**Kick-off: welding cart**

Repair shops and small fabricators tell us their welders sit on the floor with the gas cylinders strapped to a bench leg. We will make a cart that carries two welders or plasma cutters, their gas and their accessories to the job. It is a middle-priced product, about 1,000 a year.

**Load**
- Two machines, each up to 500 x 300 x 350 mm and 40 kg. They need free air at their sides, and a standing welder must be able to read the controls.
- Two 178 mm gas cylinders or one of 229 mm, up to 90 kg together. The owner can change from one to the other. Hold them at two heights at least 400 mm apart, against a pull of half their weight. Nobody should lift a cylinder more than 150 mm.
- Six or more filler-rod tubes of 25 mm, 15 kg in all.
- Four coils of lead, 9 kg each.
- A resting place for a hot MIG gun and for a TIG torch.
- A closed space for consumables.
- Never more than 170 kg in all.

**Use**
- One person steers it over cracked concrete and across hoses, and it must stand still while in use.
- No more than 1,200 mm long and 700 mm wide with everything shut, and 60 kg empty.
- The hands push at 800 to 1,050 mm above the floor.
- It stays upright on a 10 degree side slope, empty or with machines and leads aboard.
- Indoors, among sparks and grinding dust.

**Delivery**
- It travels as parcels. No piece may exceed 950 x 650 x 250 mm.
- The owner puts it together with ordinary hand tools.

**Making**
We are a general sheet-metal shop. This volume won't pay for dedicated dies, and we can spare one welder for a short job on each cart.

**Design reasoning**

**What the load asks for**

I size each machine's place for 45 kg and the whole cart for 193 kg, a little over the 40 and 170 kg asked. With both machines at 45 kg, that leaves 103 kg for everything else. Three limits pull against each other: 700 mm of width, 1,200 mm of length and a cylinder lift of 150 mm.

**Machines stacked, cylinders across the back**

Two machines side by side need 600 mm before any walls. Rods hung on one side take another 120 mm, and leads on the other 73 mm. That makes 793 mm, which is too wide. So the machines go one above the other.

Cylinders beside the cabinet would put up to 90 kg on one side, which is bad on a side slope, and would take the place of the rods or leads. One cylinder behind the other adds 178 mm to the length and gives 1,225 mm. Side by side behind the cabinet, they keep the cart at 1,047 mm long and 680 mm wide. The rear wheels are too tall to go under a deck below 150 mm, so they stand beside it. The cylinders stand about 110 mm ahead of the rear axle, so the large wheels take most of their weight.

**A cabinet that travels flat**

A welded frame would be stiff, but a box of 560 x 430 x 859 mm does not fit a parcel 250 mm deep. I use folded sheet instead: a base, two side panels, a back panel and two shelves, bolted together. The longest pieces are the side panels, 859 x 560 x 37 mm.

All six are 2 mm steel and weigh about 34 kg. At 3 mm they would add 17 kg and break the 60 kg limit. The folds give the stiffness. The side panels' flanges turn outward, so they take no room from the machines and give the fittings an edge to bolt to.

The side panel is symmetric end to end, so one shape serves both sides. It has shelf holes for both directions of slope.

**The base**

As a severe case I put the full 1,890 N halfway between axle and casters, 738 mm apart: 1,890 x 738 / 4 = 349 N·m. The two skirts alone, 53 x 2 mm, have a section modulus of 1,870 mm³, so they see 186 MPa. Mild steel would leave little margin, so the base and its four cross channels are S355.

The base is 490 mm wide, 60 mm more than the cabinet. At the cabinet's own width the caster plates would reach almost to the skirts with the casters still too close together, and the worst loading on a side slope would tip the cart at about 9 degrees. The side panels now stand about 47 mm inside the skirts, so a cross channel carries them near each end. If one channel took half the 1,890 N, 473 N x 47 mm over 625 mm³ gives 36 MPa.

The skirts shrink to 25 mm at the front, where the casters swing. Their lower edge is then 6 mm above the 100 mm caster wheels.

**Shelves that face the welder**

The shelves rise 5 degrees toward the front. This tips the controls up and makes a machine lean on the back panel. At 10 degrees the side panels would stand only 11 mm above the top shelf's front edge.

The side panels rise 30 mm higher at both ends than in the middle. Cut level, they would stand only 4.5 mm above the top shelf's front edge, and a machine's front could slide off sideways. The raised ends stand 34 mm above the shelf at the front and 83 mm at the rear. The dip between them leaves room for the upper machine's vents, and still stands at least 18 mm above the shelf.

Each shelf is 552 x 356 mm with 36 mm folds, on six bolts. With half of 445 N on the front fold, 222 x 356 / 8 = 9,900 N·mm over 432 mm³ gives 23 MPa. Windows in the side and back panels let air reach the lower machine. The upper one stands in the open.

**Holding either set of cylinders**

Two identical angle brackets sit on the back panel. One leg has two scallops of 90 mm radius, for the 178 mm cylinders. The other has one of 116 mm, for the 229 mm cylinder. The owner unbolts the bracket and turns it, so there is no second set to lose.

Chains clip into the back panel's wings at 428 and 893 mm above the floor. If one chain takes the whole 440 N pull, each wing hole takes 220 N. It has 26 mm² of sheet in shear behind it, so 8.5 MPa.

**Rolling and steering**

Four swivel casters would let the cart wander, so the rear wheels are fixed in direction: 203 mm, with rubber tyres and ball bearings. Two 100 mm braked casters steer at the handle end.

The 20 mm axle is C45 bar in a tube welded through the skirts. Even if the rear wheels carried cart and load alone, 1,217 N x 48 mm over 785 mm³ gives 74 MPa.

The handle is a 25 mm bar, 916 mm above the floor, on two 5 mm flat arms. A 300 N push down gives about 40 MPa at the front bolt holes.

**Leads, rods, torches and consumables**

- Four hooks of 4 mm strip hold the leads. With 100 N right against a hook's upright, the section through its bolt hole sees 140 MPa.
- A rack with eight 30 mm holes steadies the rod tubes, which stand in a tray below.
- The gun drops into a tilted sleeve. A thick spacer through the sleeve takes the bolt's clamping, so the thin wall isn't crushed.
- The TIG torch hangs in a fork with upturned tips.
- The space under the middle shelf gets a door with a quarter-turn latch. The door stops on a keeper and folds back 193 degrees.

**Making it without dies**

Sheet pieces are laser cut, folded on the press brake and powder coated. This asks for one inside radius for each sheet, reliefs at the corners and holes clear of the bends. The 4 mm fittings are tumbled first, since hands and leads touch them.

Only the base and the gun sleeve need the welder. In the base, the gaps between channels leave at least 36 mm for the torch. The caster studs are capped before coating.

The handle bar is sawn and tapped, the axle is faced and chamfered, and the tubes are sawn from stock. Wheels, casters, collars, hinges, latch, chain and fasteners are bought.

**Putting it together**

The frame and most fittings use M8 carriage bolts. Their square necks sit in square holes, so one 13 mm spanner tightens 40 bolts and the eight caster nuts. The other screws need hexagon keys and small spanners, and the latch nut a 22 mm spanner. We rivet the badge on before packing.

The order is:
1. Casters, axle and wheels on the welded base.
2. Side panels, middle shelf, handle, top shelf.
3. Tray, rack, hooks and torch holders.
4. Keeper and door.
5. Back panel with its brackets, then the chains.

**Check against the brief**

- Machine size: met. The tightest places are 330 mm wide, between the rack and hook bolts, and 414 mm high, under the handle arms.
- Machine weight: met by calculation. Air and readable controls: to be tested on the lower machine, since hung leads cover part of one side window. Air is to be tested on the upper one too, since the side panels stand 83 mm high beside its rear.
- Cylinder sizes: met, but the 229 mm cylinder overhangs the deck's flat by 7 mm. I accept that to keep the deck short.
- Cylinder restraint: met for height, 465 mm apart, and for strength at the wings. The snap hooks' and chains' ratings are still to be checked against the pull. The chains are long, and hold tight only when hooked by a nearer link.
- Cylinder lift: met, 131 mm.
- 170 kg in all: to be tested. The skirts have margin, but for a base no wider than the cabinet I estimate first local yield at a front corner relief at only 1.15 times 193 kg. The wider base takes the side panels off its corners, but I have no figure for it there. That must be worked out before release.
- Rods: met, eight places and a tray for 200 N. At its outer edge, 200 N x 120 mm over 264 mm³ gives 91 MPa in the rear fold. Leads: met, four hooks for 100 N each.
- Gun, torch and closed space: met, but a hot nozzle against the powder coat is to be tested. The door has no stay. A 100 N push against its open stop pulls an estimated 400 N on each hinge. The screws and the sheet around them must be worked out for that, or a stay added.
- Steering and standing still: to be tested on a real floor.
- Length, width and mass: met, 1,047 mm, 680 mm and 55.2 kg.
- Handle height: met, 916 mm, between 800 and 1,050 mm.
- Side slope: met by calculation for machines 300 mm wide. Empty, the cart tips at an estimated 26 degrees. The worst loading is 45 kg on the top shelf only, against the side panel, and 10 kg on every hook. I put its centre of mass 718 mm up and 66 mm off the middle. The line from a rear wheel to a caster swivelled inward passes 206 mm off the middle there, and 140 mm over 718 mm gives 11 degrees. That is only one degree to spare, and a narrower machine can stand farther over, so its case must be calculated and a loaded cart tilted before release. The heavier machine still belongs on the middle shelf, and the instructions must say so.
- Parcels and hand tools: met. The side panels and the welded base, 849 x 500 x 53 mm, are within 950 x 650 x 250 mm.
- Sparks and dust: powder coat and plating, to be tested.
- Middle price: not costed. Welding time: not shown. Both need figures before we commit to the volume.

design.py (build123d, millimetres) builds the pieces and their assembly, and ends with product, the parts list, where each made piece names the folder of its shop programs. Its other words: bodies: what moves as one, the first standing still; joins: how the copies of a body hold; joints: a tree, each at 0 in the pose drawn; after: joints that move first; holds_by: the pair that keeps a setting, or hand, or load; stops: copies that meet at the end of a range; rolls: how it runs on the floor; order: each copy with the way it comes from, and how far; show: about six seconds of the product at work; along: threaded on before the wire is fixed; in_place: wound, tied or threaded where it sits; carries: the load of its use; yearly: how many are made in a year; spec: the ratings, loads, sizes and flows of such a product.

FILE: design.py
"""Bolt-together welding cart. +x is the handle end, -x the cylinder deck; heights count from the floor."""
from math import atan, copysign, cos, degrees, radians, tan

from build123d import *


# Sheet work
t, bend_r, relief, seam, edge_r = 2, 2, 2, 0.5, 4  # sheet, inside radius, bend relief, gap in box corners, free corners
corner = t + bend_r + relief  # a bend stops this far short of a corner
square_hole, bolt_hole, screw_hole, rivet_hole = 9.5, 9, 6, 4.4  # for the necks of M8 carriage bolts, M8, M5 and 4 mm rivets, with room for the coat
keyed_hole = 9  # closer on the neck, where one bolt alone holds a fitting

# Base
deck_z, base_rear, base_front, base_w, base_h, nose_r = 131, -565, 284, 490, 53, 10  # wider than the cabinet, to set the casters apart
step_x, step_run, step_h, step_r = 148, 20, 25, 15  # the skirts are cut back where the casters swing
base_r = 3  # inside radius for the S355 sheet of the base and its stiffeners
stiffener_w, stiffener_h, weld_gap, deck_stiffener_xs = 76, 24, 0.3, (-472, -360)  # with room for the torch along every leg

# Side panels
panel_l, top_z, flange, flange_r = 560, 960, 37, 15
ear_h, dip_l = 30, 240  # both ends rise to fence a machine on the top shelf, with a dip between them for its vents
window_l, window_z, window_h, window_cut = 414, 682, 322, 27
fitting_pitch, tray_z, sill_z, lintel_z = 155, 217, 500, 863  # three rows of three holes for the fittings
foot_x, keeper_xs, hinge_zs = 263, (246, 266), (183, 403)
row_pitch, row_count = 25, 11  # holes down the upright flanges

# Shelves and handle
shelf_l, shelf_w, shelf_h, shelf_drop = 552, 356, 36, 17  # the bolts lie shelf_drop under the top
slope, shelf_zs, shelf_bolt_x = 5, (436.5, 914.5), 188
arm_w, arm_t, arm_drop, arm_bolt_x, bar_x, bar_d = 25, 5, 33, 265, 395, 25
bar_thread, bar_drill = 20, 25  # depths for M8

# Back panel, cylinder brackets and chains
back_w, wing, wing_top, wing_cut = 430, 42, 938, 27
chain_x, chain_z, chain_pitch, chain_hole = -310, 428, 155, 11
back_window_w, back_foot, back_bolt_x, back_bolt_y, back_screw_zs = 270, 35, -300, 100, (290, 560, 930)
bracket_w, bracket_leg, bracket_zs, bracket_bolt = 410, 105, (244, 910), 30
scallop_root, twin_r, twin_y = 56, 90, 105  # seats two 178 mm cylinders
single_r = 116  # the other leg seats one 229 mm cylinder
link_l, link_w, link_d, link_count = 40, 16, 4, 23  # DIN 5685 C chain, 4 x 32
snap_l, snap_w, snap_d, snap_gate, snap_lean = 50, 24, 5, 16, 30  # DIN 5299 C snap hook
chain_hangs = ((0, 28, 250), (3, -9, 263))  # each chain's wing hole, how far it bows out, and its sag

# Fittings
rack_l, rack_w, rack_h, rack_z = 254, 110, 35, 880
rack_hole, rack_row_pitch, rack_middle_row = 30, 23, 48
tray_l, tray_w, tray_h, tray_floor = 408, 120, 42, 190
fitting_t, fitting_r = 4, 4  # thickness and inside radius of the hooks, gun lug and torch holder
hook_w, hook_tab, hook_step, hook_reach, hook_h, hook_flare = 24, 20, 19, 60, 87, 12
sleeve_d, sleeve_wall, sleeve_l, sleeve_lean, sleeve_pin, sleeve_x, sleeve_z = 38, 1.5, 117, 30, 28, 255, 731
bush_d, bush_wall, bush_l, bush_hole = 16, 3.5, 44, 16.2  # the spacer welded through the sleeve
lug_leg, lug_h, lug_rise = 36, 50, 8
torch_w, torch_h, torch_leg, torch_lip, torch_slot, torch_slot_l, torch_tab = 80, 52, 54, 20, 20, 36, 14
badge_t, badge_z, badge_h = 1, 313, 94
badge_corners = ((104, -41), (115, 33))
badge_rivets = [(s * x, z) for s in (-1, 1) for x, z in ((97, -30), (106, 26))]

# Door
hinge_l, hinge_w, hinge_t, knuckle_d, hinge_pitch, hinge_screw = 76, 40, 2, 9, 54, 13
hinge_hole, hinge_sink = 5, 9  # for ISO 10642 M4 screws, which lie flush so that the leaves fold right back
door_w, door_bottom, door_top, door_lip, door_lip_top = 350, 135, 465, 14, 436
latch_y, latch_z, latch_d, latch_flats = 130, 300, 19, 16
cam_t, cam_ramp, cam_square, cam_washer_t = 3, 1, 2.5, 1.2  # the spindle's square is shorter than the cam is thick
keeper_l, keeper_foot, keeper_lip = 256, 32, 25

# Wheels
wheel_d, tyre_w, tyre_r, axle_x, wheel_y = 203, 45, 14, -538, 298
rim_d, rim_bore, rim_w, spoke_w, spoke_h, spoke_r, boss_d, hub_w = 154, 122, 38, 16, 22, 8, 50, 46
bearing_bore, bearing_ring, bearing_l = 20.1, 26, 50  # the wheel's inner ring stands out of its seals at both ends
axle_d, axle_l, axle_chamfer = 20, 680, 1  # EN 10278 bright bar, h9
pipe_d, pipe_wall, axle_tube_l = 25, 2, 500  # EN 10305 precision tube
collar_d, collar_l, collar_chamfer = 40, 15, 1
collar_slit, collar_screw_x, collar_seat, end_play = 1.6, 15, 4.5, 0.3
caster_x, caster_y, caster_d, caster_w, trail = 200, 190, 100, 32, 30
pedal_z, pedal_shoe, pedal_l, pedal_pad, pedal_swing = 64, 54, 89, 26, 19  # side lever, reaching forward of the wheel
plate_l, plate_w, plate_t, plate_holes = 92, 60, 3, (45, 75)  # standard caster plate, lying across the cart

# Worked out
rise = tan(radians(slope))
inner_y, outer_y = shelf_w / 2, shelf_w / 2 + t  # the faces of a side panel
front_x, back_x = panel_l / 2, -panel_l / 2 - t  # the outer faces of the cabinet
flange_y = outer_y + (flange - t) / 2  # the middle of a side panel's flange
row_zs = [lintel_z - i * row_pitch for i in range(row_count)]
lug_z, torch_z = row_zs[6], row_zs[2]
fitting_xs = (-fitting_pitch, 0, fitting_pitch)
chain_zs = [chain_z + i * chain_pitch for i in range(4)]
bar_l = shelf_w - 2 * arm_t
arm_z = shelf_zs[1] - arm_drop  # where the arm's line meets x = 0
hinge_x, hinge_y = front_x + knuckle_d / 2, -(inner_y + door_w / 2) / 2
door_swing = 180 + 2 * degrees(atan(knuckle_d / 2 / (inner_y + flange + hinge_y)))  # the door folds back on the edge of its post
latch_grip = door_lip + t  # the cam draws the door's lip tight on the keeper
hinge_screw_zs = [z + s * hinge_pitch / 2 for z in hinge_zs for s in (-1, 1)]
lug_y = inner_y + flange + 1 + fitting_t  # the face that the gun sleeve's spacer seats on
axle_z, caster_z = wheel_d / 2, deck_z - 2 * t
spacer_l = wheel_y - bearing_l / 2 - axle_tube_l / 2
foot_holes = [(i * foot_x, s * flange_y) for s in (-1, 1) for i in (-1, 1)]
back_holes = [(back_bolt_x, s * back_bolt_y) for s in (-1, 1)]
BOTTOM = (Align.CENTER, Align.CENTER, Align.MIN)
TOP = (Align.CENTER, Align.CENTER, Align.MAX)


def angle(plane, leg_x, leg_y, length, r=bend_r, wall=t):
    """Sheet folded square: the outer faces of its legs lie on the plane's axes, half its length to each side."""
    x, y = copysign(wall, leg_x), copysign(wall, leg_y)
    with BuildPart() as sheet:
        with BuildSketch(plane) as section:
            Polygon((0, 0), (leg_x, 0), (leg_x, y), (x, y), (x, leg_y), (0, leg_y), align=None)
            fillet(section.vertices().sort_by_distance((x, y))[0], r)
            fillet(section.vertices().sort_by_distance((0, 0))[0], r + wall)
        extrude(amount=length / 2, both=True)
    return sheet.part


def channel(plane, width, legs, length, r=bend_r):
    """A web whose outer face lies on the plane's x axis, and two legs along y."""
    with BuildPart() as sheet:
        for s in (-1, 1):
            add(angle(plane.shift_origin(plane.from_local_coords((s * width / 2, 0))), -s * width / 2, legs, length, r))
    return sheet.part


def pan(length, width, depth, r=bend_r):
    """Four edges folded up (down, if depth is negative), relieved and nearly closed at the corners."""
    stop = t + r + relief
    with BuildPart() as sheet:
        add(channel(Plane.YZ, width, depth, length - 2 * stop, r))
        add(channel(Plane.XZ, length, depth, width - 2 * stop, r))
        fillet(sheet.edges().filter_by(Axis.Z).group_by(lambda e: abs(e.center().X) + abs(e.center().Y))[0], 0.75 * relief)
        with BuildSketch(Plane.XY.offset(depth)):
            with GridLocations(0, width - t, 1, 2):
                Rectangle(length, t)
            with GridLocations(length - t, 0, 2, 1):
                Rectangle(t, width - 2 * (t + seam))
        extrude(amount=copysign(stop, depth) - depth)
    return sheet.part


def square_holes(plane, points, size=square_hole):
    """Cuts bolt holes right through the piece that is being built."""
    with BuildSketch(plane) as pattern, Locations(*points):
        Rectangle(size, size)
    extrude(pattern.sketch, amount=top_z, both=True, mode=Mode.SUBTRACT)


def round_holes(plane, points, d):
    with BuildSketch(plane) as pattern, Locations(*points):
        Circle(d / 2)
    extrude(pattern.sketch, amount=top_z, both=True, mode=Mode.SUBTRACT)


def round_reliefs(panel):
    """Rounds the inside corners of the reliefs at the foot of an upright panel."""
    fillet(panel.edges().filter_by_position(Axis.Z, corner - 0.1, corner + 0.1).filter_by(lambda e: abs(e.length - t) < 0.1 and e.is_interior), 0.75 * relief)


def window(width):
    with BuildSketch() as opening:
        with Locations((0, window_z - deck_z)):
            Rectangle(width, window_h)
        chamfer(opening.vertices(), window_cut)
        fillet(opening.vertices(), edge_r)
    return opening.sketch


def make_base():
    with BuildPart() as base:
        with Locations(((base_rear + base_front) / 2, 0)):
            add(pan(base_front - base_rear, base_w, -step_h, base_r))
        fillet(base.edges().filter_by(Axis.Y).group_by(Axis.X)[-1].group_by(SortBy.LENGTH)[0].group_by(Axis.Z)[0], nose_r)
        with BuildSketch(Plane.XZ.offset((base_w - t) / 2), Plane.XZ.offset((t - base_w) / 2)):  # the skirts
            Polygon((base_rear, -step_h), (base_rear, -base_h), (step_x - step_run, -base_h), (step_x, -step_h), align=None)
        extrude(amount=t / 2, both=True)
        fillet(base.edges().filter_by(Axis.Y).filter_by_position(Axis.X, step_x - step_run - 1, step_x + 1), step_r)
        round_holes(Plane.XZ, [(axle_x, axle_z - deck_z)], pipe_d + 0.4)
        square_holes(Plane.XY, foot_holes + back_holes)
    return base.part


def make_stiffener():
    root = t + base_r + seam
    with BuildPart() as stiffener:
        add(channel(Plane.XZ, stiffener_w, -stiffener_h, base_w - 2 * root, base_r))
        with Locations((0, 0, -root)), GridLocations(stiffener_w - t, 0, 2, 1):  # the legs are welded to the base's skirts
            Box(t, base_w - 2 * (t + weld_gap), stiffener_h - root, align=TOP)
    return stiffener.part


def make_side_panel():
    """Symmetric end to end, so that it serves on either side."""
    height = top_z + ear_h - deck_z
    face, edge = Plane.XZ.shift_origin((0, 0, -deck_z)), Plane.YZ.shift_origin((0, inner_y, -deck_z))
    shelf_holes = [(x, z + s * x * rise) for z in shelf_zs for x in (-shelf_bolt_x, shelf_bolt_x) for s in (-1, 1)]
    with BuildPart() as panel:
        add(channel(Plane.XY.offset((height + corner) / 2), panel_l, -flange, height - corner))
        fillet(panel.edges().filter_by(Axis.X).group_by(Axis.Y)[0].group_by(Axis.Z)[-1], flange_r)
        with Locations((0, -(flange + corner) / 2)), GridLocations(panel_l - t, 0, 2, 1):  # the posts stand on the deck
            Box(t, flange - corner, corner, align=BOTTOM)
        add(angle(Plane.YZ, -flange, corner, panel_l - 2 * corner))
        round_reliefs(panel)
        with BuildSketch(Plane.XZ):
            add(window(window_l))
            Polygon((-dip_l / 2, height - ear_h), (dip_l / 2, height - ear_h), (dip_l / 2 + ear_h, height), (-dip_l / 2 - ear_h, height), align=None)
        extrude(amount=t, mode=Mode.SUBTRACT)
        square_holes(face, shelf_holes + [(0, z) for z in shelf_zs])
        square_holes(face, [(s * arm_bolt_x, arm_z + arm_bolt_x * rise) for s in (-1, 1)])
        square_holes(face, [(x, z) for x in fitting_xs for z in (tray_z, sill_z, lintel_z)])
        round_holes(face, [(s * x, z) for s in (-1, 1) for x in keeper_xs for z in hinge_zs], screw_hole)
        round_holes(face, [(x, badge_z + z) for x, z in badge_rivets], rivet_hole)
        square_holes(edge, [(-flange_y, z) for z in row_zs])
        round_holes(edge, [(-flange_y, z) for z in back_screw_zs], screw_hole)
        round_holes(edge, [(hinge_y - hinge_screw, z) for z in hinge_screw_zs], hinge_hole)
        square_holes(Plane.XY, [(s * foot_x, inner_y - flange_y) for s in (-1, 1)])
    return panel.part


def make_back_panel():
    shoulder, face = wing_top - deck_z, Plane.YZ.shift_origin((0, 0, -deck_z))
    with BuildPart() as panel:
        add(channel(Plane((0, 0, (shoulder + corner) / 2), x_dir=(0, 1, 0)), back_w, wing, shoulder - corner))
        with Locations((-(wing + corner) / 2, 0)), GridLocations(0, back_w - t, 1, 2):  # the wings reach down to the deck's level
            Box(wing - corner, t, corner, align=BOTTOM)
        with BuildSketch(Plane.XZ):
            Polygon((-wing, shoulder - wing_cut), (-corner, shoulder), (-wing, shoulder), align=None)
        extrude(amount=back_w, both=True, mode=Mode.SUBTRACT)
        with BuildSketch(Plane.YZ), Locations((0, shoulder)):
            Trapezoid(back_w - 2 * corner, top_z - wing_top, 45, align=(Align.CENTER, Align.MIN))
        extrude(amount=-t)
        add(angle(Plane.XZ, -back_foot, corner, back_w - 2 * corner))
        round_reliefs(panel)
        with BuildSketch(Plane.YZ):
            add(window(back_window_w))
        extrude(amount=-t, mode=Mode.SUBTRACT)
        square_holes(face, [(y, z - bracket_bolt) for y in fitting_xs for z in bracket_zs])
        round_holes(face, [(s * flange_y, z) for s in (-1, 1) for z in back_screw_zs], screw_hole)
        round_holes(Plane.XZ, [(chain_x + front_x, z - deck_z) for z in chain_zs], chain_hole)
        square_holes(Plane.XY, [(x + front_x, y) for x, y in back_holes])
    return panel.part


def make_shelf():
    with BuildPart() as shelf:
        with Locations((0, 0, shelf_drop)):
            add(pan(shelf_l, shelf_w, -shelf_h))
        square_holes(Plane.XZ, [(i * shelf_bolt_x / cos(radians(slope)), 0) for i in (-1, 0, 1)])
    return shelf.part


def make_cylinder_bracket():
    with BuildPart() as bracket:
        add(angle(Plane.XZ, -bracket_leg, -bracket_leg, bracket_w))
        round_holes(Plane.XY, [(-scallop_root - twin_r, s * twin_y) for s in (-1, 1)], 2 * twin_r)
        round_holes(Plane.YZ, [(0, -scallop_root - single_r)], 2 * single_r)
        fillet(bracket.edges().filter_by(Axis.Z).group_by(Axis.X)[0] + bracket.edges().filter_by(Axis.X).group_by(Axis.Z)[0], edge_r)
        square_holes(Plane.XY, [(-bracket_bolt, y) for y in fitting_xs])
        square_holes(Plane.YZ, [(y, -bracket_bolt) for y in fitting_xs])
    return bracket.part


def make_handle_arm():
    first, second, end = (x / cos(radians(slope)) for x in (shelf_bolt_x, arm_bolt_x, bar_x))
    with BuildPart() as arm:
        with BuildSketch(Plane.XZ):
            SlotCenterPoint(((first + end) / 2, 0), (end, 0), arm_w)
        extrude(amount=arm_t / 2, both=True)
        square_holes(Plane.XZ, [(first, 0), (second, 0)])
        round_holes(Plane.XZ, [(end, 0)], bolt_hole)
    return arm.part


def make_handle_bar():
    with BuildPart() as bar:
        Cylinder(bar_d / 2, bar_l)
        with Locations(*[Plane(f) for f in bar.faces().filter_by(Plane.XY)]):
            Hole(4, bar_thread)  # M8
            Hole(3.4, bar_drill)
    return bar.part


def make_rod_rack():
    with BuildPart() as rack:
        add(pan(rack_l, rack_w, -rack_h))
        with Locations((0, rack_w / 2 - rack_middle_row)):
            with GridLocations(fitting_pitch / 2, 2 * rack_row_pitch, 3, 2):
                Hole(rack_hole / 2)
            with GridLocations(fitting_pitch / 2, 0, 2, 1):
                Hole(rack_hole / 2)
        with Locations(*[(s * fitting_pitch / 2, rack_w / 2, lintel_z - rack_z) for s in (-1, 1)]):
            Box(square_hole, 2 * t, square_hole, mode=Mode.SUBTRACT)
    return rack.part


def make_side_tray():
    with BuildPart() as tray:
        add(pan(tray_l, tray_w, tray_h))
        with Locations(*[(x, tray_w / 2, tray_z - tray_floor) for x in fitting_xs]):
            Box(square_hole, 2 * t, square_hole, mode=Mode.SUBTRACT)
    return tray.part


def make_cable_hook():
    with BuildPart() as hook:
        with BuildSketch(Plane.YZ):
            with BuildLine():
                FilletPolyline((fitting_t / 2, -hook_tab), (fitting_t / 2, hook_step), (hook_reach, hook_step), (hook_reach, hook_h),
                               (hook_reach + hook_flare, hook_h + hook_flare), radius=fitting_r + fitting_t / 2)
            trace(line_width=fitting_t)
        extrude(amount=hook_w / 2, both=True)
        across = hook.edges().filter_by(GeomType.LINE).group_by(SortBy.LENGTH)[0].sort_by(Axis.Z)
        fillet(across[:2] + across[-2:], edge_r)
        with BuildSketch(Plane.XZ):
            Rectangle(keyed_hole, keyed_hole)
        extrude(amount=-fitting_t, mode=Mode.SUBTRACT)
    return hook.part


def make_gun_sleeve():
    with BuildPart() as sleeve:
        with BuildSketch(Plane.XY.offset(-sleeve_pin)):
            Circle(sleeve_d / 2)
            Circle(sleeve_d / 2 - sleeve_wall, mode=Mode.SUBTRACT)
        extrude(amount=sleeve_l)
        round_holes(Plane.XZ, [(0, 0)], bush_hole)
    return sleeve.part


def make_sleeve_spacer():  # the nut clamps it end to end on the lug
    with BuildPart() as spacer:
        Cylinder(bush_d / 2, bush_l)
        Hole(bush_d / 2 - bush_wall)
    return spacer.part


def make_gun_lug():
    with BuildPart() as lug:
        add(angle(Plane.XY.offset(lug_rise), -lug_leg, lug_leg, lug_h, fitting_r, fitting_t))
        fillet(lug.edges().filter_by(Axis.Y).group_by(Axis.X)[0] + lug.edges().filter_by(Axis.X).group_by(Axis.Y)[-1], edge_r)
        square_holes(Plane.YZ, [(lug_y - flange_y, 0)], keyed_hole)
        square_holes(Plane.XZ, [(sleeve_x - front_x + t, sleeve_z - lug_z)], keyed_hole)
    return lug.part


def make_torch_holder():  # a fork whose tips are turned up to keep the torch in
    top, side = torch_h - torch_tab, Plane.XZ.offset(torch_tab - torch_w / 2)
    with BuildPart() as holder:
        add(angle(side, -torch_leg / 2, -torch_h, torch_w, fitting_r, fitting_t).moved(Pos(Z=top)))
        add(angle(side, torch_leg / 2, torch_lip, torch_w, fitting_r, fitting_t).moved(Pos(-torch_leg, 0, top - fitting_t)))
        with BuildSketch():
            with Locations((-torch_leg, torch_w / 2)):
                SlotOverall(2 * torch_slot_l, torch_slot)
        extrude(amount=top + torch_lip, mode=Mode.SUBTRACT)
        across = holder.edges().filter_by(Axis.X).group_by(Axis.Z)
        fillet(across[0] + across[-1], edge_r)
        square_holes(Plane.YZ, [(0, 0)], keyed_hole)
    return holder.part


def make_badge():
    right = [Vector(p) for p in badge_corners]
    left = [Vector(-x, z) for x, z in badge_corners]
    with BuildPart() as badge:
        with BuildSketch(Plane.XZ) as outline:
            with BuildLine():
                ThreePointArc(left[0], (0, -badge_h / 2), right[0])
                Line(*right)
                ThreePointArc(right[1], (0, badge_h / 2), left[1])
                Line(*left)
            make_face()
            fillet(outline.vertices(), edge_r)
        extrude(amount=badge_t)
        round_holes(Plane.XZ, badge_rivets, rivet_hole)
    return badge.part


def make_door():
    height, lip = door_top - door_bottom, door_lip_top - door_bottom
    face = Plane.YZ.shift_origin((0, 0, -door_bottom))
    with BuildPart() as door:
        add(channel(Plane((0, 0, (lip + corner) / 2), x_dir=(0, 1, 0)), door_w, door_lip, lip - corner))
        add(angle(Plane.XZ, -door_lip, height, door_w - 2 * corner))
        with Locations((-t / 2, 0, height)):  # the top laps over the shelf's edge
            Box(t, door_w, height - lip - t, align=TOP)
        fillet(door.edges().filter_by(Axis.X).group_by(Axis.Z)[-1], edge_r)
        round_holes(face, [(hinge_y + hinge_screw, z) for z in hinge_screw_zs], hinge_hole)
        with BuildSketch(face), Locations((latch_y, latch_z)):  # standard 19 x 16 cam latch hole
            Circle(latch_d / 2 + 0.25)
            Rectangle(latch_flats + 0.5, 2 * latch_d, mode=Mode.INTERSECT)
        extrude(amount=-t, mode=Mode.SUBTRACT)
    return door.part


def make_door_keeper():  # the door stops on its lip and the cam turns in behind
    with BuildPart() as keeper:
        add(angle(Plane.XY, -keeper_foot, -keeper_lip, keeper_l))
        fillet(keeper.edges().filter_by(Axis.Y).group_by(Axis.X)[0] + keeper.edges().filter_by(Axis.X).group_by(Axis.Y)[0], edge_r)
        round_holes(Plane.XZ, [(keeper_xs[0] - front_x + door_lip, z - sum(hinge_zs) / 2) for z in hinge_zs], screw_hole)
    return keeper.part


def make_pipe(length):
    with BuildPart() as pipe:
        Cylinder(pipe_d / 2, length)
        Hole(pipe_d / 2 - pipe_wall)
    return pipe.part


def make_axle_tube():
    return make_pipe(axle_tube_l)


def make_wheel_spacer():
    return make_pipe(spacer_l)


def make_axle():
    with BuildPart() as axle:
        Cylinder(axle_d / 2, axle_l)
        chamfer(axle.edges().filter_by(GeomType.CIRCLE), axle_chamfer)
    return axle.part


# Bought parts, to their outside sizes
def ring(inner, outer):
    with BuildSketch() as face:
        Circle(outer / 2)
        Circle(inner / 2, mode=Mode.SUBTRACT)
    return face.sketch


def make_wheel_hub():
    with BuildPart() as hub:
        with BuildSketch() as spokes:
            add(ring(rim_bore, rim_d))
            with PolarLocations(0, 2, angular_range=180):
                Rectangle((rim_bore + rim_d) / 2, spoke_w)
            Circle(boss_d / 2)
            fillet([v for v in spokes.vertices() if Vector(v).length < rim_d / 2 - 1], spoke_r)
        extrude(amount=spoke_h / 2, both=True)
        extrude(ring(rim_bore, rim_d), rim_w / 2, both=True)
        Cylinder(boss_d / 2, hub_w)
        Hole(bearing_ring / 2 + 0.05)
    return hub.part


def make_tyre():
    with BuildPart() as tyre:
        with BuildSketch(Plane.XZ) as section:
            with Locations((rim_d / 2, 0)):
                Rectangle((wheel_d - rim_d) / 2, tyre_w, align=(Align.MIN, Align.CENTER))
            fillet(section.vertices().group_by(Axis.X)[-1], tyre_r)
            chamfer(section.vertices().group_by(Axis.X)[0], (tyre_w - rim_w) / 2)
        revolve(axis=Axis.Z)
    return tyre.part


def make_bearing_ring():
    with BuildPart() as race:
        extrude(ring(bearing_bore, bearing_ring), bearing_l / 2, both=True)
    return race.part


def make_collar():
    with BuildPart() as collar:
        Cylinder(collar_d / 2, collar_l)
        chamfer(collar.edges().filter_by(GeomType.CIRCLE), collar_chamfer)
        Hole(axle_d / 2)
        Box(collar_d, collar_slit, collar_l, align=(Align.MIN, Align.CENTER, Align.CENTER), mode=Mode.SUBTRACT)
        with Locations(Plane((collar_screw_x, collar_seat), z_dir=FAR)):
            Hole(3)  # M6
            Hole(3.2, collar_seat)
            Cylinder(5.25, collar_d, align=BOTTOM, mode=Mode.SUBTRACT)
    return collar.part

def make_collar_screw():
    with BuildPart() as screw:
        Cylinder(3, 16, align=TOP)
        Cylinder(5, 6, align=BOTTOM)
        with BuildSketch(Plane.XY.offset(6)):
            RegularPolygon(2.5, 6, major_radius=False)
        extrude(amount=-3.3, mode=Mode.SUBTRACT)
    return screw.part


def make_screw(d, length, head_d, head_h, key=0, neck=3):
    """A domed head with a hexagon socket, or with a square neck if it has no key."""
    with BuildPart() as screw:
        with BuildSketch(Plane.XZ):
            with BuildLine():
                Polyline((0, head_h), (0, -length), (d / 2 - 0.6, -length), (d / 2, 0.6 - length), (d / 2, 0), (head_d / 2, 0), (head_d / 2, 0.6))
                TangentArc((0, head_h), (head_d / 2, 0.6), tangent=(1, 0))
            make_face()
        revolve(axis=Axis.Z)
        if key:
            with BuildSketch(Plane.XY.offset(head_h)):
                RegularPolygon(key / 2, 6, major_radius=False)
            extrude(amount=-0.6 * head_h, mode=Mode.SUBTRACT)
        else:
            Box(d, d, neck, align=TOP)
    return screw.part

def make_nut(d, flats, height, collar=0, cap=0):
    with BuildPart() as nut:
        with BuildSketch():
            RegularPolygon(flats / 2, 6, major_radius=False)
        extrude(amount=height)
        if collar:
            Cylinder(collar / 2, 1.5, align=BOTTOM)
        if cap:
            Cylinder(0.45 * flats, height + cap, align=BOTTOM)
        Hole(d / 2)
    return nut.part


def make_hinge_screw():
    with BuildPart() as screw:
        Cone(2, 4.48, 2.48, align=TOP)
        Cylinder(2, 12, align=TOP)
        with BuildSketch():
            RegularPolygon(1.25, 6, major_radius=False)
        extrude(amount=-1.5, mode=Mode.SUBTRACT)
    return screw.part


def make_stud():
    with BuildPart() as stud:
        Cylinder(4, 16, align=TOP)
        chamfer(stud.edges().sort_by(Axis.Z)[0], 0.6)
        Cylinder(4.5, 1, align=TOP)
    return stud.part


def make_washer():
    with BuildPart() as washer:
        extrude(ring(5.3, 15), cam_washer_t)
    return washer.part


def make_rivet():
    grip = badge_t + t
    with BuildPart() as rivet:
        with Locations((0, 0, -grip / 2)):
            Cylinder(3.5, grip + 4)
            fillet(rivet.edges().filter_by(GeomType.CIRCLE), 1.8)
        extrude(ring(4, 8), -grip, mode=Mode.SUBTRACT)
    return rivet.part


def make_link(length, width, wire):
    with BuildPart() as link:
        with BuildSketch(mode=Mode.PRIVATE) as oval:
            SlotOverall(length - wire, width - wire)
        path = oval.sketch.wire()
        with BuildSketch(Plane(path @ 0, z_dir=path % 0)):
            Circle(wire / 2)
        sweep(path=path)
    return link.part


def make_snap_hook(gate=False):
    with BuildPart() as hook:
        add(make_link(snap_l, snap_w, snap_d))
        with Locations((0, snap_w / 2)):
            Box(snap_gate, snap_w, snap_w, mode=Mode.INTERSECT if gate else Mode.SUBTRACT)
    return hook.part


def make_caster_plate():
    with BuildPart() as plate:
        with BuildSketch():
            RectangleRounded(plate_w, plate_l, 7)
            with GridLocations(*plate_holes, 2, 2):
                Circle(5, mode=Mode.SUBTRACT)
        extrude(amount=-plate_t)
        Cylinder(24, 8, align=TOP)  # ball race
        Cylinder(6, 19, align=TOP)  # kingpin
        with Locations((0, 0, -19)):
            Cylinder(12, 2, align=TOP)
    return plate.part


def make_caster_fork():
    crown, half = caster_z - 8.1, caster_w / 2 + 6
    with BuildPart() as fork:
        with Locations((0, 0, crown)):
            Cylinder(30, 10.8, align=TOP)
            Hole(6.05)
        with BuildSketch(Plane.XZ.offset(half)) as leg:
            Polygon((-24, crown - 9), (-trail - 17, caster_d / 2 - 3), (-trail + 2, caster_d / 2 - 17), (27, crown - 21), (20, crown - 9), align=None)
            fillet(leg.vertices().sort_by(Axis.Y)[:2], 10)
            with Locations((-trail, pedal_z)):
                Circle(3, mode=Mode.SUBTRACT)
        extrude(amount=-2.5)
        with Locations(Plane.XZ.offset(half + 1.5)), Locations((-trail, caster_d / 2)):
            Cylinder(4, half + 1.5, align=TOP)  # wheel spindle
            Cylinder(6, 1.5, align=TOP)
        mirror(about=Plane.XZ)
        with Locations(Plane((-trail, half + 4.9, pedal_z), z_dir=FAR)):  # pedal rivet
            Cylinder(3, 7.4, align=TOP)
            Cylinder(5, 1.5, align=TOP)
    return fork.part


def make_caster_wheel():
    with BuildPart() as wheel:
        Cylinder(caster_d / 2, caster_w)
        fillet(wheel.edges().filter_by(GeomType.CIRCLE), 8)
        with Locations((0, 0, caster_w / 2), (0, 0, -caster_w / 2)):
            Cylinder(34, 8, mode=Mode.SUBTRACT)
        Cylinder(10, caster_w + 6.6)
        Hole(4.05)
    return wheel.part


def make_caster_pedal():  # pivoted above the spindle, so that its shoe bites on the tread as it goes down
    side, ahead = caster_w / 2 + 6.2, (Align.MIN, Align.MIN, Align.CENTER)
    with BuildPart() as pedal:
        with BuildSketch(Plane.XZ.offset(-side)):
            SlotCenterPoint(((pedal_l - pedal_pad) / 2, 0), (0, 0), 12)
            Circle(3.05, mode=Mode.SUBTRACT)
        extrude(amount=-3)
        with Locations((pedal_shoe, side - caster_w)):
            Box(3, caster_w, 12, align=ahead)
        with Locations((pedal_l - pedal_pad, side, -4.5)):
            Box(pedal_pad, pedal_pad, 3, align=ahead)
    return pedal.part


def make_hinge_leaf(side):
    """The fixed leaf (side -1) has the outer knuckles and the pin, the door's leaf the middle knuckle."""
    with BuildPart() as leaf:
        with Locations(((hinge_t - knuckle_d) / 2, side * hinge_w / 4)):
            Box(hinge_t, hinge_w / 2, hinge_l)
        Cylinder(knuckle_d / 2 + 0.2, hinge_l, mode=Mode.SUBTRACT)
        with Locations(*[(0, 0, z * hinge_l / 3) for z in ((0,) if side > 0 else (-1, 1))]):
            length = hinge_l / 3 - 0.2 * (side > 0)
            Cylinder(knuckle_d / 2, length)
            with Locations(((hinge_t - knuckle_d) / 2, side * knuckle_d / 2)):
                Box(hinge_t, knuckle_d, length)
        Cylinder(knuckle_d / 2 - hinge_t + 0.05 * (side > 0), hinge_l, mode=Mode.SUBTRACT if side > 0 else Mode.ADD)
        with Locations(Plane.YZ.offset(hinge_t - knuckle_d / 2)), Locations(*[(side * hinge_screw, s * hinge_pitch / 2) for s in (-1, 1)]):
            Cone(hinge_hole / 2, hinge_sink / 2, hinge_t, align=TOP, mode=Mode.SUBTRACT)
    return leaf.part


def make_latch_body():
    with BuildPart() as body:
        with BuildSketch():
            Circle(latch_d / 2)
            Rectangle(latch_flats, latch_d, mode=Mode.INTERSECT)
        extrude(amount=0.1 - latch_grip)
        Cylinder(13, 3, align=BOTTOM)
        Hole(6.05)
    return body.part


def make_latch_knob():
    with BuildPart() as knob:
        with Locations((0, 0, 10)):
            Cylinder(15, 12, align=BOTTOM)
            fillet(knob.edges().filter_by(GeomType.CIRCLE), 2)
            Cylinder(9, 6.9, align=TOP)
        Cylinder(6, 2 * latch_grip)
        with Locations((0, 0, -latch_grip)):
            Box(8, 8, cam_square, align=TOP)
            Cylinder(2.5, 16, mode=Mode.SUBTRACT)  # M5
    return knob.part


def make_latch_cam():  # its ramped edge rides in behind the keeper
    with BuildPart() as cam:
        with BuildSketch(Plane.XY.offset(-cam_ramp)) as outline:
            SlotCenterPoint((15, 0), (0, 0), 19)
        extrude(amount=cam_ramp - cam_t)
        extrude(outline.sketch, cam_ramp, taper=75)
        Box(8.1, 8.1, cam_t, align=TOP, mode=Mode.SUBTRACT)
    return cam.part


def snap_place(hole, side):
    """A snap hook hangs in a wing's hole, astride its rear edge."""
    eye = Pos(chain_x, side * (back_w - t) / 2, chain_zs[hole]) * Rot(Y=90 + snap_lean)
    return eye * Pos(X=(chain_hole + snap_l) / 2 - snap_d - 0.1) * Rot(X=90 + 90 * side)


def link_places(hole, bow, sag):
    """The links between two snap hooks, each turned square to the last."""
    end = (snap_place(hole, 1) * Pos(X=(snap_l - snap_d) / 2)).position + (0.5, -3, 3.3)  # on the hook's bow
    half = [end, (end.X - bow, 0.7 * end.Y, end.Z - 0.6 * sag), (end.X - bow, 0.35 * end.Y, end.Z - 0.92 * sag)]
    path = Spline([(x, -y, z) for x, y, z in half] + [(end.X - bow, 0, end.Z - sag)] + half[::-1])
    points = [path @ (i / link_count) for i in range(link_count + 1)]
    return [Plane((a + b) / 2, x_dir=b - a, z_dir=(b - a).cross(Vector(FRONT))).location * Rot(X=90 * (i % 2))
            for i, (a, b) in enumerate(zip(points, points[1:]))]


def seats(way, points, grip=2 * t):
    """Places of bolts whose heads face one way, each with the place of its nut."""
    heads = [Plane(p, x_dir=(0, 1, 0) if way[0] else (1, 0, 0), z_dir=way).location for p in points]
    return [(head, head * Pos(Z=-grip) * Rot(X=180), way) for head in heads]


UP, DOWN, FRONT, REAR, NEAR, FAR = (0, 0, 1), (0, 0, -1), (1, 0, 0), (-1, 0, 0), (0, -1, 0), (0, 1, 0)
SIDES = {-1: NEAR, 1: FAR}
snap_at = [snap_place(hole, s) for hole, _, _ in chain_hangs for s in SIDES]
bolts = {
    "feet": seats(UP, [(x, y, deck_z + t) for x, y in foot_holes]),
    "back foot": seats(UP, [(x, y, deck_z + t) for x, y in back_holes]),
    "brackets": seats(FRONT, [(-front_x, y, z - bracket_bolt) for z in bracket_zs for y in fitting_xs]),
    **{f"shelf {i} {s}": seats(way, [(x, s * outer_y, z + x * rise) for x in (-shelf_bolt_x, 0, shelf_bolt_x)]) for i, z in enumerate(shelf_zs) for s, way in SIDES.items()},
    "rack": seats(NEAR, [(x, -outer_y - t, lintel_z) for x in fitting_xs[1:]]),
    "tray": seats(NEAR, [(x, -outer_y - t, tray_z) for x in fitting_xs]),
}
long_bolts = {  # their longer necks lodge in both pieces
    **{f"arm {s}": seats(way, [(x, s * outer_y, arm_z + x * rise) for x in (shelf_bolt_x, arm_bolt_x)], t + arm_t) for s, way in SIDES.items()},
    "hooks": seats(FAR, [(x, outer_y + fitting_t, z) for z in (sill_z, lintel_z) for x in fitting_xs[::2]], t + fitting_t),
    "holders": seats(FRONT, [(front_x, -flange_y, lug_z), (front_x, flange_y, torch_z)], t + fitting_t),
}
sleeve_bolts = {"sleeve": seats(FAR, [(sleeve_x, fitting_t - lug_y, sleeve_z)], fitting_t + bush_l)}
studs = {"casters": seats(UP, [(caster_x + p.position.X, s * caster_y + p.position.Y, caster_z) for s in SIDES for p in GridLocations(*plate_holes, 2, 2)], plate_t)}
screws = {
    "back": seats(FRONT, [(t - front_x, s * flange_y, z) for s in SIDES for z in back_screw_zs]),
    "keeper": seats(FAR, [(keeper_xs[0], outer_y, z) for z in hinge_zs]),
}
hinge_screws = {name: seats(FRONT, [(front_x + hinge_t, hinge_y + s * hinge_screw, z) for z in hinge_screw_zs], hinge_t + t) for name, s in (("post", -1), ("door", 1))}
fasteners = {"Carriage bolt": bolts, "Long bolt": long_bolts, "Sleeve bolt": sleeve_bolts, "Caster stud": studs, "Screw": screws, "Hinge screw": hinge_screws,
             "Flange nut": bolts | long_bolts | sleeve_bolts | studs, "Lock nut": screws, "Hinge nut": hinge_screws}


def places(name):
    return [nut if name.endswith("nut") else head for group in fasteners[name].values() for head, nut, _ in group]


if __name__ == "__main__":
    stiffener, side_panel, shelf, bracket, arm = make_stiffener(), make_side_panel(), make_shelf(), make_cylinder_bracket(), make_handle_arm()
    hook, spacer, hub, tyre, inner_ring = make_cable_hook(), make_wheel_spacer(), make_wheel_hub(), make_tyre(), make_bearing_ring()
    collar, collar_screw, stud = make_collar(), make_collar_screw(), make_stud()
    plate, fork, caster_wheel, pedal = make_caster_plate(), make_caster_fork(), make_caster_wheel(), make_caster_pedal()
    bolt, long_bolt, flange_nut = make_screw(8, 16, 18, 4.5), make_screw(8, 20, 20, 4.5, neck=5), make_nut(8, 13, 8, 17.9)
    screw, lock_nut, sunk_screw, hinge_nut = make_screw(5, 12, 9.5, 2.75, 3), make_nut(5, 8, 4.7, cap=1.5), make_hinge_screw(), make_nut(4, 7, 3.2, cap=1.8)
    bar_screw, rivet, fixed_leaf, door_leaf = make_screw(8, 20, 14, 4.4, 5), make_rivet(), make_hinge_leaf(-1), make_hinge_leaf(1)
    link, snap, gate = make_link(link_l, link_w, link_d), make_snap_hook(), make_snap_hook(gate=True)

    axle_at = {s: Plane((axle_x, 0, axle_z), x_dir=(1, 0, 0), z_dir=way).location for s, way in SIDES.items()}
    wheel_at = [axle_at[s] * Pos(Z=wheel_y) * Rot(Z=turn) for s, turn in ((-1, -14), (1, 2))]
    collar_at = [axle_at[s] * Pos(Z=wheel_y + (bearing_l + collar_l) / 2 + end_play) for s in SIDES]
    caster_at = [Pos(caster_x, s * caster_y) for s in SIDES]
    latch_at = Plane((front_x, latch_y, latch_z), x_dir=FAR, z_dir=FRONT).location
    bar_z = arm_z + bar_x * rise
    sleeve_at = Pos(sleeve_x, -lug_y - bush_l / 2, sleeve_z)
    cam_back = latch_at * Pos(Z=-latch_grip - cam_t) * Rot(X=180)

    assembly = Compound(children=[
        Pos(Z=deck_z) * make_base(),  # Base-1
        *[Pos(x, 0, deck_z - t) * stiffener for x in (*deck_stiffener_xs, caster_x, -caster_x)],  # Stiffener
        axle_at[1] * make_axle_tube(),  # Axle tube-1
        axle_at[1] * make_axle(),  # Axle-1
        *[at * Pos(Z=(axle_tube_l + spacer_l) / 2) * spacer for at in axle_at.values()],  # Wheel spacer
        *[at * hub for at in wheel_at],  # Wheel hub
        *[at * tyre for at in wheel_at],  # Tyre
        *[at * inner_ring for at in wheel_at],  # Bearing inner ring
        *[at * collar for at in collar_at],  # Collar
        *[at * Pos(collar_screw_x, collar_seat) * Rot(X=-90) * collar_screw for at in collar_at],  # Collar screw
        *[at * Pos(Z=caster_z) * plate for at in caster_at],  # Caster plate
        *[at * fork for at in caster_at],  # Caster fork
        *[at * Pos(-trail, 0, caster_d / 2) * Rot(X=90) * caster_wheel for at in caster_at],  # Caster wheel
        *[at * Pos(-trail, 0, pedal_z) * pedal for at in caster_at],  # Caster pedal
        *[Rot(Z=turn) * Pos(0, -inner_y, deck_z) * side_panel for turn in (0, 180)],  # Side panel
        Pos(-front_x, 0, deck_z) * make_back_panel(),  # Back panel-1
        *[Pos(Z=z) * Rot(Y=-slope) * shelf for z in shelf_zs],  # Shelf
        *[Pos(back_x, 0, z) * bracket for z in bracket_zs],  # Cylinder bracket
        *[Pos(0, s * (inner_y - arm_t / 2), arm_z) * Rot(Y=-slope) * arm for s in SIDES],  # Handle arm
        Pos(bar_x, 0, bar_z) * Rot(X=90) * make_handle_bar(),  # Handle bar-1
        *[Plane((bar_x, s * inner_y, bar_z), z_dir=way).location * bar_screw for s, way in SIDES.items()],  # Handle screw
        Pos(fitting_pitch / 2, -outer_y - rack_w / 2, rack_z) * make_rod_rack(),  # Rod rack-1
        Pos(0, -outer_y - tray_w / 2, tray_floor) * make_side_tray(),  # Side tray-1
        *[Pos(x, outer_y, z) * hook for z in (sill_z, lintel_z) for x in fitting_xs[::2]],  # Cable hook
        Pos(front_x - t, -lug_y, lug_z) * make_gun_lug(),  # Gun lug-1
        sleeve_at * Rot(Y=sleeve_lean) * make_gun_sleeve(),  # Gun sleeve-1
        sleeve_at * Rot(X=90) * make_sleeve_spacer(),  # Sleeve spacer-1
        places("Sleeve bolt")[0] * make_screw(8, 60, 18, 4.5),  # Sleeve bolt-1
        Pos(front_x - t, flange_y, torch_z) * make_torch_holder(),  # Torch holder-1
        Pos(0, -outer_y, badge_z) * make_badge(),  # Badge-1
        *[Pos(x, -outer_y - badge_t, badge_z + z) * Rot(X=90) * rivet for x, z in badge_rivets],  # Badge rivet
        Pos(front_x, 0, door_bottom) * make_door(),  # Door-1
        Pos(front_x - door_lip, inner_y, sum(hinge_zs) / 2) * make_door_keeper(),  # Door keeper-1
        *[Pos(hinge_x, hinge_y, z) * fixed_leaf for z in hinge_zs],  # Hinge fixed leaf
        *[Pos(hinge_x, hinge_y, z) * door_leaf for z in hinge_zs],  # Hinge door leaf
        latch_at * make_latch_body(),  # Latch body-1
        latch_at * make_latch_knob(),  # Latch knob-1
        latch_at * Pos(Z=-t) * Rot(X=180) * make_nut(latch_d, 22, 4),  # Latch nut-1
        latch_at * Pos(Z=-latch_grip) * make_latch_cam(),  # Latch cam-1
        cam_back * make_washer(),  # Cam washer-1
        cam_back * Pos(Z=cam_washer_t) * make_screw(5, 10, 9.5, 2.75, 3),  # Cam screw-1
        *[at * snap for at in snap_at],  # Snap hook
        *[at * gate for at in snap_at],  # Snap gate
        *[at * link for hang in chain_hangs for at in link_places(*hang)],  # Chain link
        *[at * bolt for at in places("Carriage bolt")],  # Carriage bolt
        *[at * long_bolt for at in places("Long bolt")],  # Long bolt
        *[at * stud for at in places("Caster stud")],  # Caster stud
        *[at * flange_nut for at in places("Flange nut")],  # Flange nut
        *[at * screw for at in places("Screw")],  # Screw
        *[at * lock_nut for at in places("Lock nut")],  # Lock nut
        *[at * sunk_screw for at in places("Hinge screw")],  # Hinge screw
        *[at * hinge_nut for at in places("Hinge nut")],  # Hinge nut
    ])


def copies(piece, *numbers):
    return [f"{piece}-{n}" for n in numbers]


def fixings(key):
    """The copies of one group's bolts, and those of its nuts."""
    keys = {name: [k for k, group in groups.items() for _ in group] for name, groups in fasteners.items() if key in groups}
    return [[f"{name}-{n}" for n, k in enumerate(row, 1) if k == key] for name, row in keys.items()]


def put(names, way, travel=60):
    return {"put": [names] if isinstance(names, str) else names, "from": way, "travel": travel}


def fasten(key, bolt_path=(), nut_path=()):
    """Two steps: the bolts, then their nuts. The paths lead on from there, where room is short."""
    way = next(Vector(groups[key][0][2]) for groups in fasteners.values() if key in groups)
    return [{"put": names, "path": [first, *path]} for names, first, path in zip(fixings(key), (25 * way, -16 * way), (bolt_path, nut_path))]


def clip_on(n, at):
    """The open hook goes over the wing's edge, through the hole, and swings down; then its gate shuts."""
    x, y, z = (axis.direction for axis in (at.x_axis, at.y_axis, at.z_axis))
    turn = {"at": (at * Pos(X=(snap_w - snap_l) / 2)).position, "axis": z, "angle": 90}
    return [{"put": [f"Snap hook-{n}"], "turn": turn, "path": [(snap_w - snap_l) / 2 * y, 60 * x]}, put(f"Snap gate-{n}", y, 10)]


def made(finish, *names, material="mild steel S235"):
    return {name: {"folder": name.lower().replace(" ", "_"), "material": material, "finish": finish} for name in names}


def bought(name, finish="zinc steel", material="steel", **more):
    return {"bought": name, "finish": finish, "material": material, **more}


def thread(male, d, pitch, start, end, axis=lambda z: [0, 0, z]):
    return [{"male": male, "d": d, "pitch": pitch, "from": axis(start), "to": axis(end)}]


BLUE, BLACK, YELLOW, RED = "#2672c8 paint", "#262626 paint", "#f0a010 paint", "#c8402e paint"
CASTER, HINGE, LATCH = "swivel caster 100 x 32 with side brake, 125 kg", "butt hinge 76 x 40, countersunk", "quarter-turn cam latch with knob, 19 x 16, grip 16"
WHEEL = "spoked cart wheel 203 x 45 with solid rubber tyre and sealed ball bearings, bore 20, 150 kg"
SNAP = "snap hook DIN 5299 C 5 x 50"
ENDS = (("near", 1, -1), ("far", 2, 1))
BELOW = [(0, 0, -80)]
(caster_studs, caster_nuts), (sleeve_bolt, sleeve_nut) = fixings("casters"), fixings("sleeve")


def caster(n):
    return [f"Caster {part}-{n}" for part in ("plate", "fork", "wheel", "pedal")]


def wheel_steps(n, out):
    return [put(f"Wheel spacer-{n}", out, 100), put([f"Wheel hub-{n}", f"Tyre-{n}", f"Bearing inner ring-{n}"], out, 100),
            put(f"Collar-{n}", out), put(f"Collar screw-{n}", Vector(out).cross(Vector(FRONT)), 30)]


product = {
    "name": "Welding cart",
    "yearly": 1000,
    "pieces": {
        **made(BLACK, "Axle tube", "Shelf"),
        **made(BLACK, "Base", "Stiffener", material="structural steel S355"),
        **made(BLUE, "Side panel", "Back panel", "Cylinder bracket", "Door", "Door keeper"),
        **made(BLUE, "Rod rack", "Side tray", "Cable hook", "Gun lug", "Gun sleeve", "Sleeve spacer", "Torch holder"),
        **made(YELLOW, "Handle arm", "Handle bar"),
        **made(RED, "Badge", material="aluminium 5052-H32"),
        **made("blackened steel", "Axle", material="steel C45"),
        **made("zinc steel", "Wheel spacer"),
        "Wheel hub": bought(WHEEL, "black plastic", "PP"), "Tyre": bought(WHEEL, "black rubber", "rubber"), "Bearing inner ring": bought(WHEEL),
        "Collar": bought("clamp collar 20 x 40 x 15", threads=thread(False, 6, 1, -collar_slit / 2, -13, lambda y: [collar_screw_x, y, 0])),
        "Collar screw": {"bought": "ISO4762 M6x16"},
        "Caster plate": bought(CASTER), "Caster fork": bought(CASTER),
        "Caster wheel": bought(CASTER, "black rubber", "PP"),  # a rubber tread on a PP core
        "Caster pedal": bought(CASTER),
        "Caster stud": bought("weld stud ISO 13918 PS M8 x 16", "steel", threads=thread(True, 8, 1.25, -2, -16)),  # capped while the base is coated
        "Hinge fixed leaf": bought(HINGE), "Hinge door leaf": bought(HINGE),
        "Latch body": bought(LATCH, "chrome", "zinc", threads=thread(True, latch_d, 1, 0, 2 - latch_grip)),
        "Latch knob": bought(LATCH, "chrome", "zinc", threads=thread(False, 5, 0.8, -latch_grip - cam_square, 8 - latch_grip)),
        "Latch nut": bought("latch nut M19 x 1", threads=thread(False, latch_d, 1, 0, 4)),
        "Latch cam": bought("ramped latch cam 40 mm, 8 mm square"),
        "Cam washer": bought("large washer ISO 7093 M5"),
        "Cam screw": bought("ISO7380 M5x10, thread lock"),
        "Snap hook": bought(SNAP), "Snap gate": bought(SNAP),
        "Chain link": bought("welded chain DIN 5685 C 4 x 32"),
        "Carriage bolt": bought("carriage bolt ISO 8678 M8 x 16", threads=thread(True, 8, 1.25, -3, -16)),
        "Long bolt": bought("carriage bolt DIN 603 M8 x 20", threads=thread(True, 8, 1.25, -5, -20)),
        "Sleeve bolt": bought("carriage bolt ISO 8678 M8 x 60", threads=thread(True, 8, 1.25, -38, -60)),
        "Flange nut": bought("serrated flange lock nut DIN 6923 M8", threads=thread(False, 8, 1.25, 0, 8)),
        "Handle screw": bought("ISO7380 M8x20, thread lock"),
        "Screw": bought("ISO7380 M5x12"),
        "Lock nut": {"bought": "ISO7040 M5"},
        "Hinge screw": bought("ISO10642 M4x12"),
        "Hinge nut": {"bought": "ISO10511 M4"},
        "Badge rivet": {"bought": "RIVET 4x3", "finish": "blackened steel"},
    },
    "bodies": {
        "frame": ["Base-1"],  # the chains hang loose and unclip, and the cylinder brackets unbolt to be turned over
        **{f"{side} wheel": [f"Wheel hub-{n}", f"Tyre-{n}"] for side, n, _ in ENDS},
        **{f"{side} {part}": [f"Caster {name}-{n}"] for side, n, _ in ENDS for part, name in (("fork", "fork"), ("caster wheel", "wheel"), ("pedal", "pedal"))},
        "door": ["Door-1", "Latch body-1", "Latch nut-1", *copies("Hinge door leaf", 1, 2), *sum(fixings("door"), [])],
        "knob": ["Latch knob-1", "Latch cam-1", "Cam washer-1", "Cam screw-1"],
        "sleeve": ["Gun sleeve-1", "Sleeve spacer-1"],
    },
    "joins": [
        *[[name, "Base-1", "weld"] for name in (*copies("Stiffener", 1, 2, 3, 4), "Axle tube-1")],  # MIG: stitches to the deck, fillets to the skirts
        *[[name, "Stiffener-3", "weld"] for name in caster_studs],  # short-cycle stud welds, through a template
        ["Sleeve spacer-1", "Gun sleeve-1", "weld"],  # TIG, on both flanks at each wall
        *[[f"Collar-{n}", "Axle-1", "clamp"] for n in (1, 2)],
        *[[f"Snap hook-{n}", "Back panel-1", "linked"] for n in (1, 2, 3, 4)],
        *[[f"Chain link-{link}", f"Snap hook-{n}", "linked"] for n, link in enumerate((1, link_count, link_count + 1, 2 * link_count), 1)],
        *[[f"Chain link-{n}", f"Chain link-{n + 1}", "linked"] for n in range(1, 2 * link_count) if n != link_count],
    ],

    "joints": [
        *[joint for side, n, s in ENDS for joint in (
            {"name": f"{side} wheel", "type": "hinge", "on": "frame", "moves": f"{side} wheel", "at": [axle_x, s * wheel_y, axle_z], "axis": FAR},
            {"name": f"{side} swivel", "type": "hinge", "on": "frame", "moves": f"{side} fork", "at": [caster_x, s * caster_y, caster_z - 14], "axis": UP},
            {"name": f"{side} caster wheel", "type": "hinge", "on": f"{side} fork", "moves": f"{side} caster wheel", "at": [caster_x - trail, s * caster_y, caster_d / 2], "axis": FAR},
            {"name": f"{side} brake", "type": "hinge", "on": f"{side} fork", "moves": f"{side} pedal", "at": [caster_x - trail, s * caster_y, pedal_z], "axis": FAR,
             "range": [0, pedal_swing], "holds_by": [f"Caster pedal-{n}", f"Caster fork-{n}"]})],  # the pedal snaps past centre inside the caster
        {"name": "door", "type": "hinge", "on": "frame", "moves": "door", "at": [hinge_x, hinge_y, hinge_zs[0]], "axis": DOWN, "range": [0, door_swing],
         "after": {"latch": 90}, "holds_by": ["Latch cam-1", "Door keeper-1"]},  # held only when shut; once open it swings freely
        {"name": "latch", "type": "hinge", "on": "door", "moves": "knob", "at": [front_x, latch_y, latch_z], "axis": REAR, "range": [0, 90],
         "holds_by": ["Latch knob-1", "Latch body-1"]},  # its stops and friction spring lie inside the latch
        {"name": "sleeve", "type": "hinge", "on": "frame", "moves": "sleeve", "at": [sleeve_x, -lug_y, sleeve_z], "axis": FAR,
         "holds_by": ["Sleeve spacer-1", "Gun lug-1"]},  # it turns only while its nut is slackened
    ],
    "stops": [{"joint": "door", "at": 0, "between": ["Door-1", "Door keeper-1"]},
              {"joint": "door", "at": door_swing, "between": ["Door-1", "Side panel-1"]},
              *[{"joint": f"{side} brake", "at": pedal_swing, "between": [f"Caster pedal-{n}", f"Caster wheel-{n}"]} for side, n, _ in ENDS]],
    "rolls": {"along": FRONT, "wheels": [pair for side, n, _ in ENDS for pair in ([f"{side} wheel", f"Tyre-{n}"], [f"{side} caster wheel", f"Caster wheel-{n}"])]},
    "order": [
        {"group": "caster channel", "steps": [{"put": ["Stiffener-3"]}, put(caster_studs, DOWN)]},
        {"put": ["Base-1"]}, put("@caster channel", DOWN), put(copies("Stiffener", 1, 2, 4), DOWN), put("Axle tube-1", NEAR, axle_tube_l + 20),
        put(caster(1), DOWN), put(caster(2), DOWN), put(caster_nuts, DOWN, 130),
        put("Axle-1", NEAR, axle_l), *wheel_steps(1, NEAR), *wheel_steps(2, FAR),
        {"group": "near side", "steps": [{"put": ["Side panel-1"]}, put("Badge-1", NEAR), put(copies("Badge rivet", 1, 2, 3, 4), NEAR, 20)]},  # rivets drawn as set
        put("@near side", UP), put("Side panel-2", UP), *fasten("feet", nut_path=BELOW),
        put("Shelf-1", FRONT, 580), *fasten("shelf 0 -1", nut_path=BELOW), *fasten("shelf 0 1", nut_path=BELOW),
        put(copies("Handle arm", 1, 2), FRONT, 130), *fasten("arm -1"), *fasten("arm 1"),
        put("Handle bar-1", FRONT), put("Handle screw-1", NEAR), put("Handle screw-2", FAR),
        put("Shelf-2", UP, 130), *fasten("shelf 1 -1", nut_path=[(0, 20, 0), *BELOW]), *fasten("shelf 1 1", nut_path=[(0, -20, 0), *BELOW]),
        put("Side tray-1", NEAR), *fasten("tray"), put("Rod rack-1", NEAR), *fasten("rack", bolt_path=BELOW),
        put(copies("Cable hook", 1, 2, 3, 4), FAR), *fasten("hooks"),
        {"group": "holster", "steps": [{"put": ["Gun sleeve-1"]}, put("Sleeve spacer-1", NEAR)]},
        {"group": "gun holder", "steps": [{"put": ["Gun lug-1"]}, put(sleeve_bolt, FAR, 70), put("@holster", NEAR), put(sleeve_nut, NEAR)]},
        put("@gun holder", NEAR), put("Torch holder-1", FAR), *fasten("holders", nut_path=[(-40, 0, 0)]),
        put("Door keeper-1", NEAR), *fasten("keeper", nut_path=[(0, -60, 0)]),
        {"group": "door", "steps": [{"put": ["Door-1"]}, put(["Latch body-1", "Latch knob-1"], FRONT), put("Latch nut-1", REAR),
                                    *[put([f"Hinge fixed leaf-{n}", f"Hinge door leaf-{n}"], FRONT) for n in (1, 2)], *fasten("door")]},
        put("@door", FRONT), *fasten("post"), put("Latch cam-1", REAR), put("Cam washer-1", REAR), put("Cam screw-1", REAR),
        {"group": "back", "steps": [{"put": ["Back panel-1"]}, put(copies("Cylinder bracket", 1, 2), REAR), *fasten("brackets")]},
        put("@back", REAR), *fasten("back foot"), *fasten("back"),
        # each snap hook comes with its sprung gate, and each chain comes welded and is clipped in whole
        *[step for n, at in enumerate(snap_at, 1) for step in clip_on(n, at)],
        *[{"put": copies("Chain link", *range(first, 2 * link_count + 1, 2)), "in_place": "threaded"} for first in (1, 2)],
    ],
    "show": [{"move": {"roll": 400}, "seconds": 1.4}, *[{"move": {"near swivel": turn, "far swivel": turn}, "seconds": 0.5} for turn in (60, 0)],
             {"move": {"near brake": pedal_swing, "far brake": pedal_swing}, "seconds": 0.4}, {"move": {"latch": 90}, "seconds": 0.5},
             {"move": {"door": 110}, "seconds": 1.2}, {"move": {"door": 0}, "seconds": 1.2}, {"move": {"latch": 0}, "seconds": 0.4}],
    "carries": [{"on": ["Shelf-1"], "newtons": 445}, {"on": ["Shelf-2"], "newtons": 445}, {"on": ["Base-1"], "newtons": 1890},
                {"on": ["Side tray-1"], "newtons": 200}, {"on": ["Cable hook-1"], "newtons": 100}],  # filler rod, and a coil of lead on any hook
    "spec": {"grams": 55200, "size": [1050, None, 990]},
}
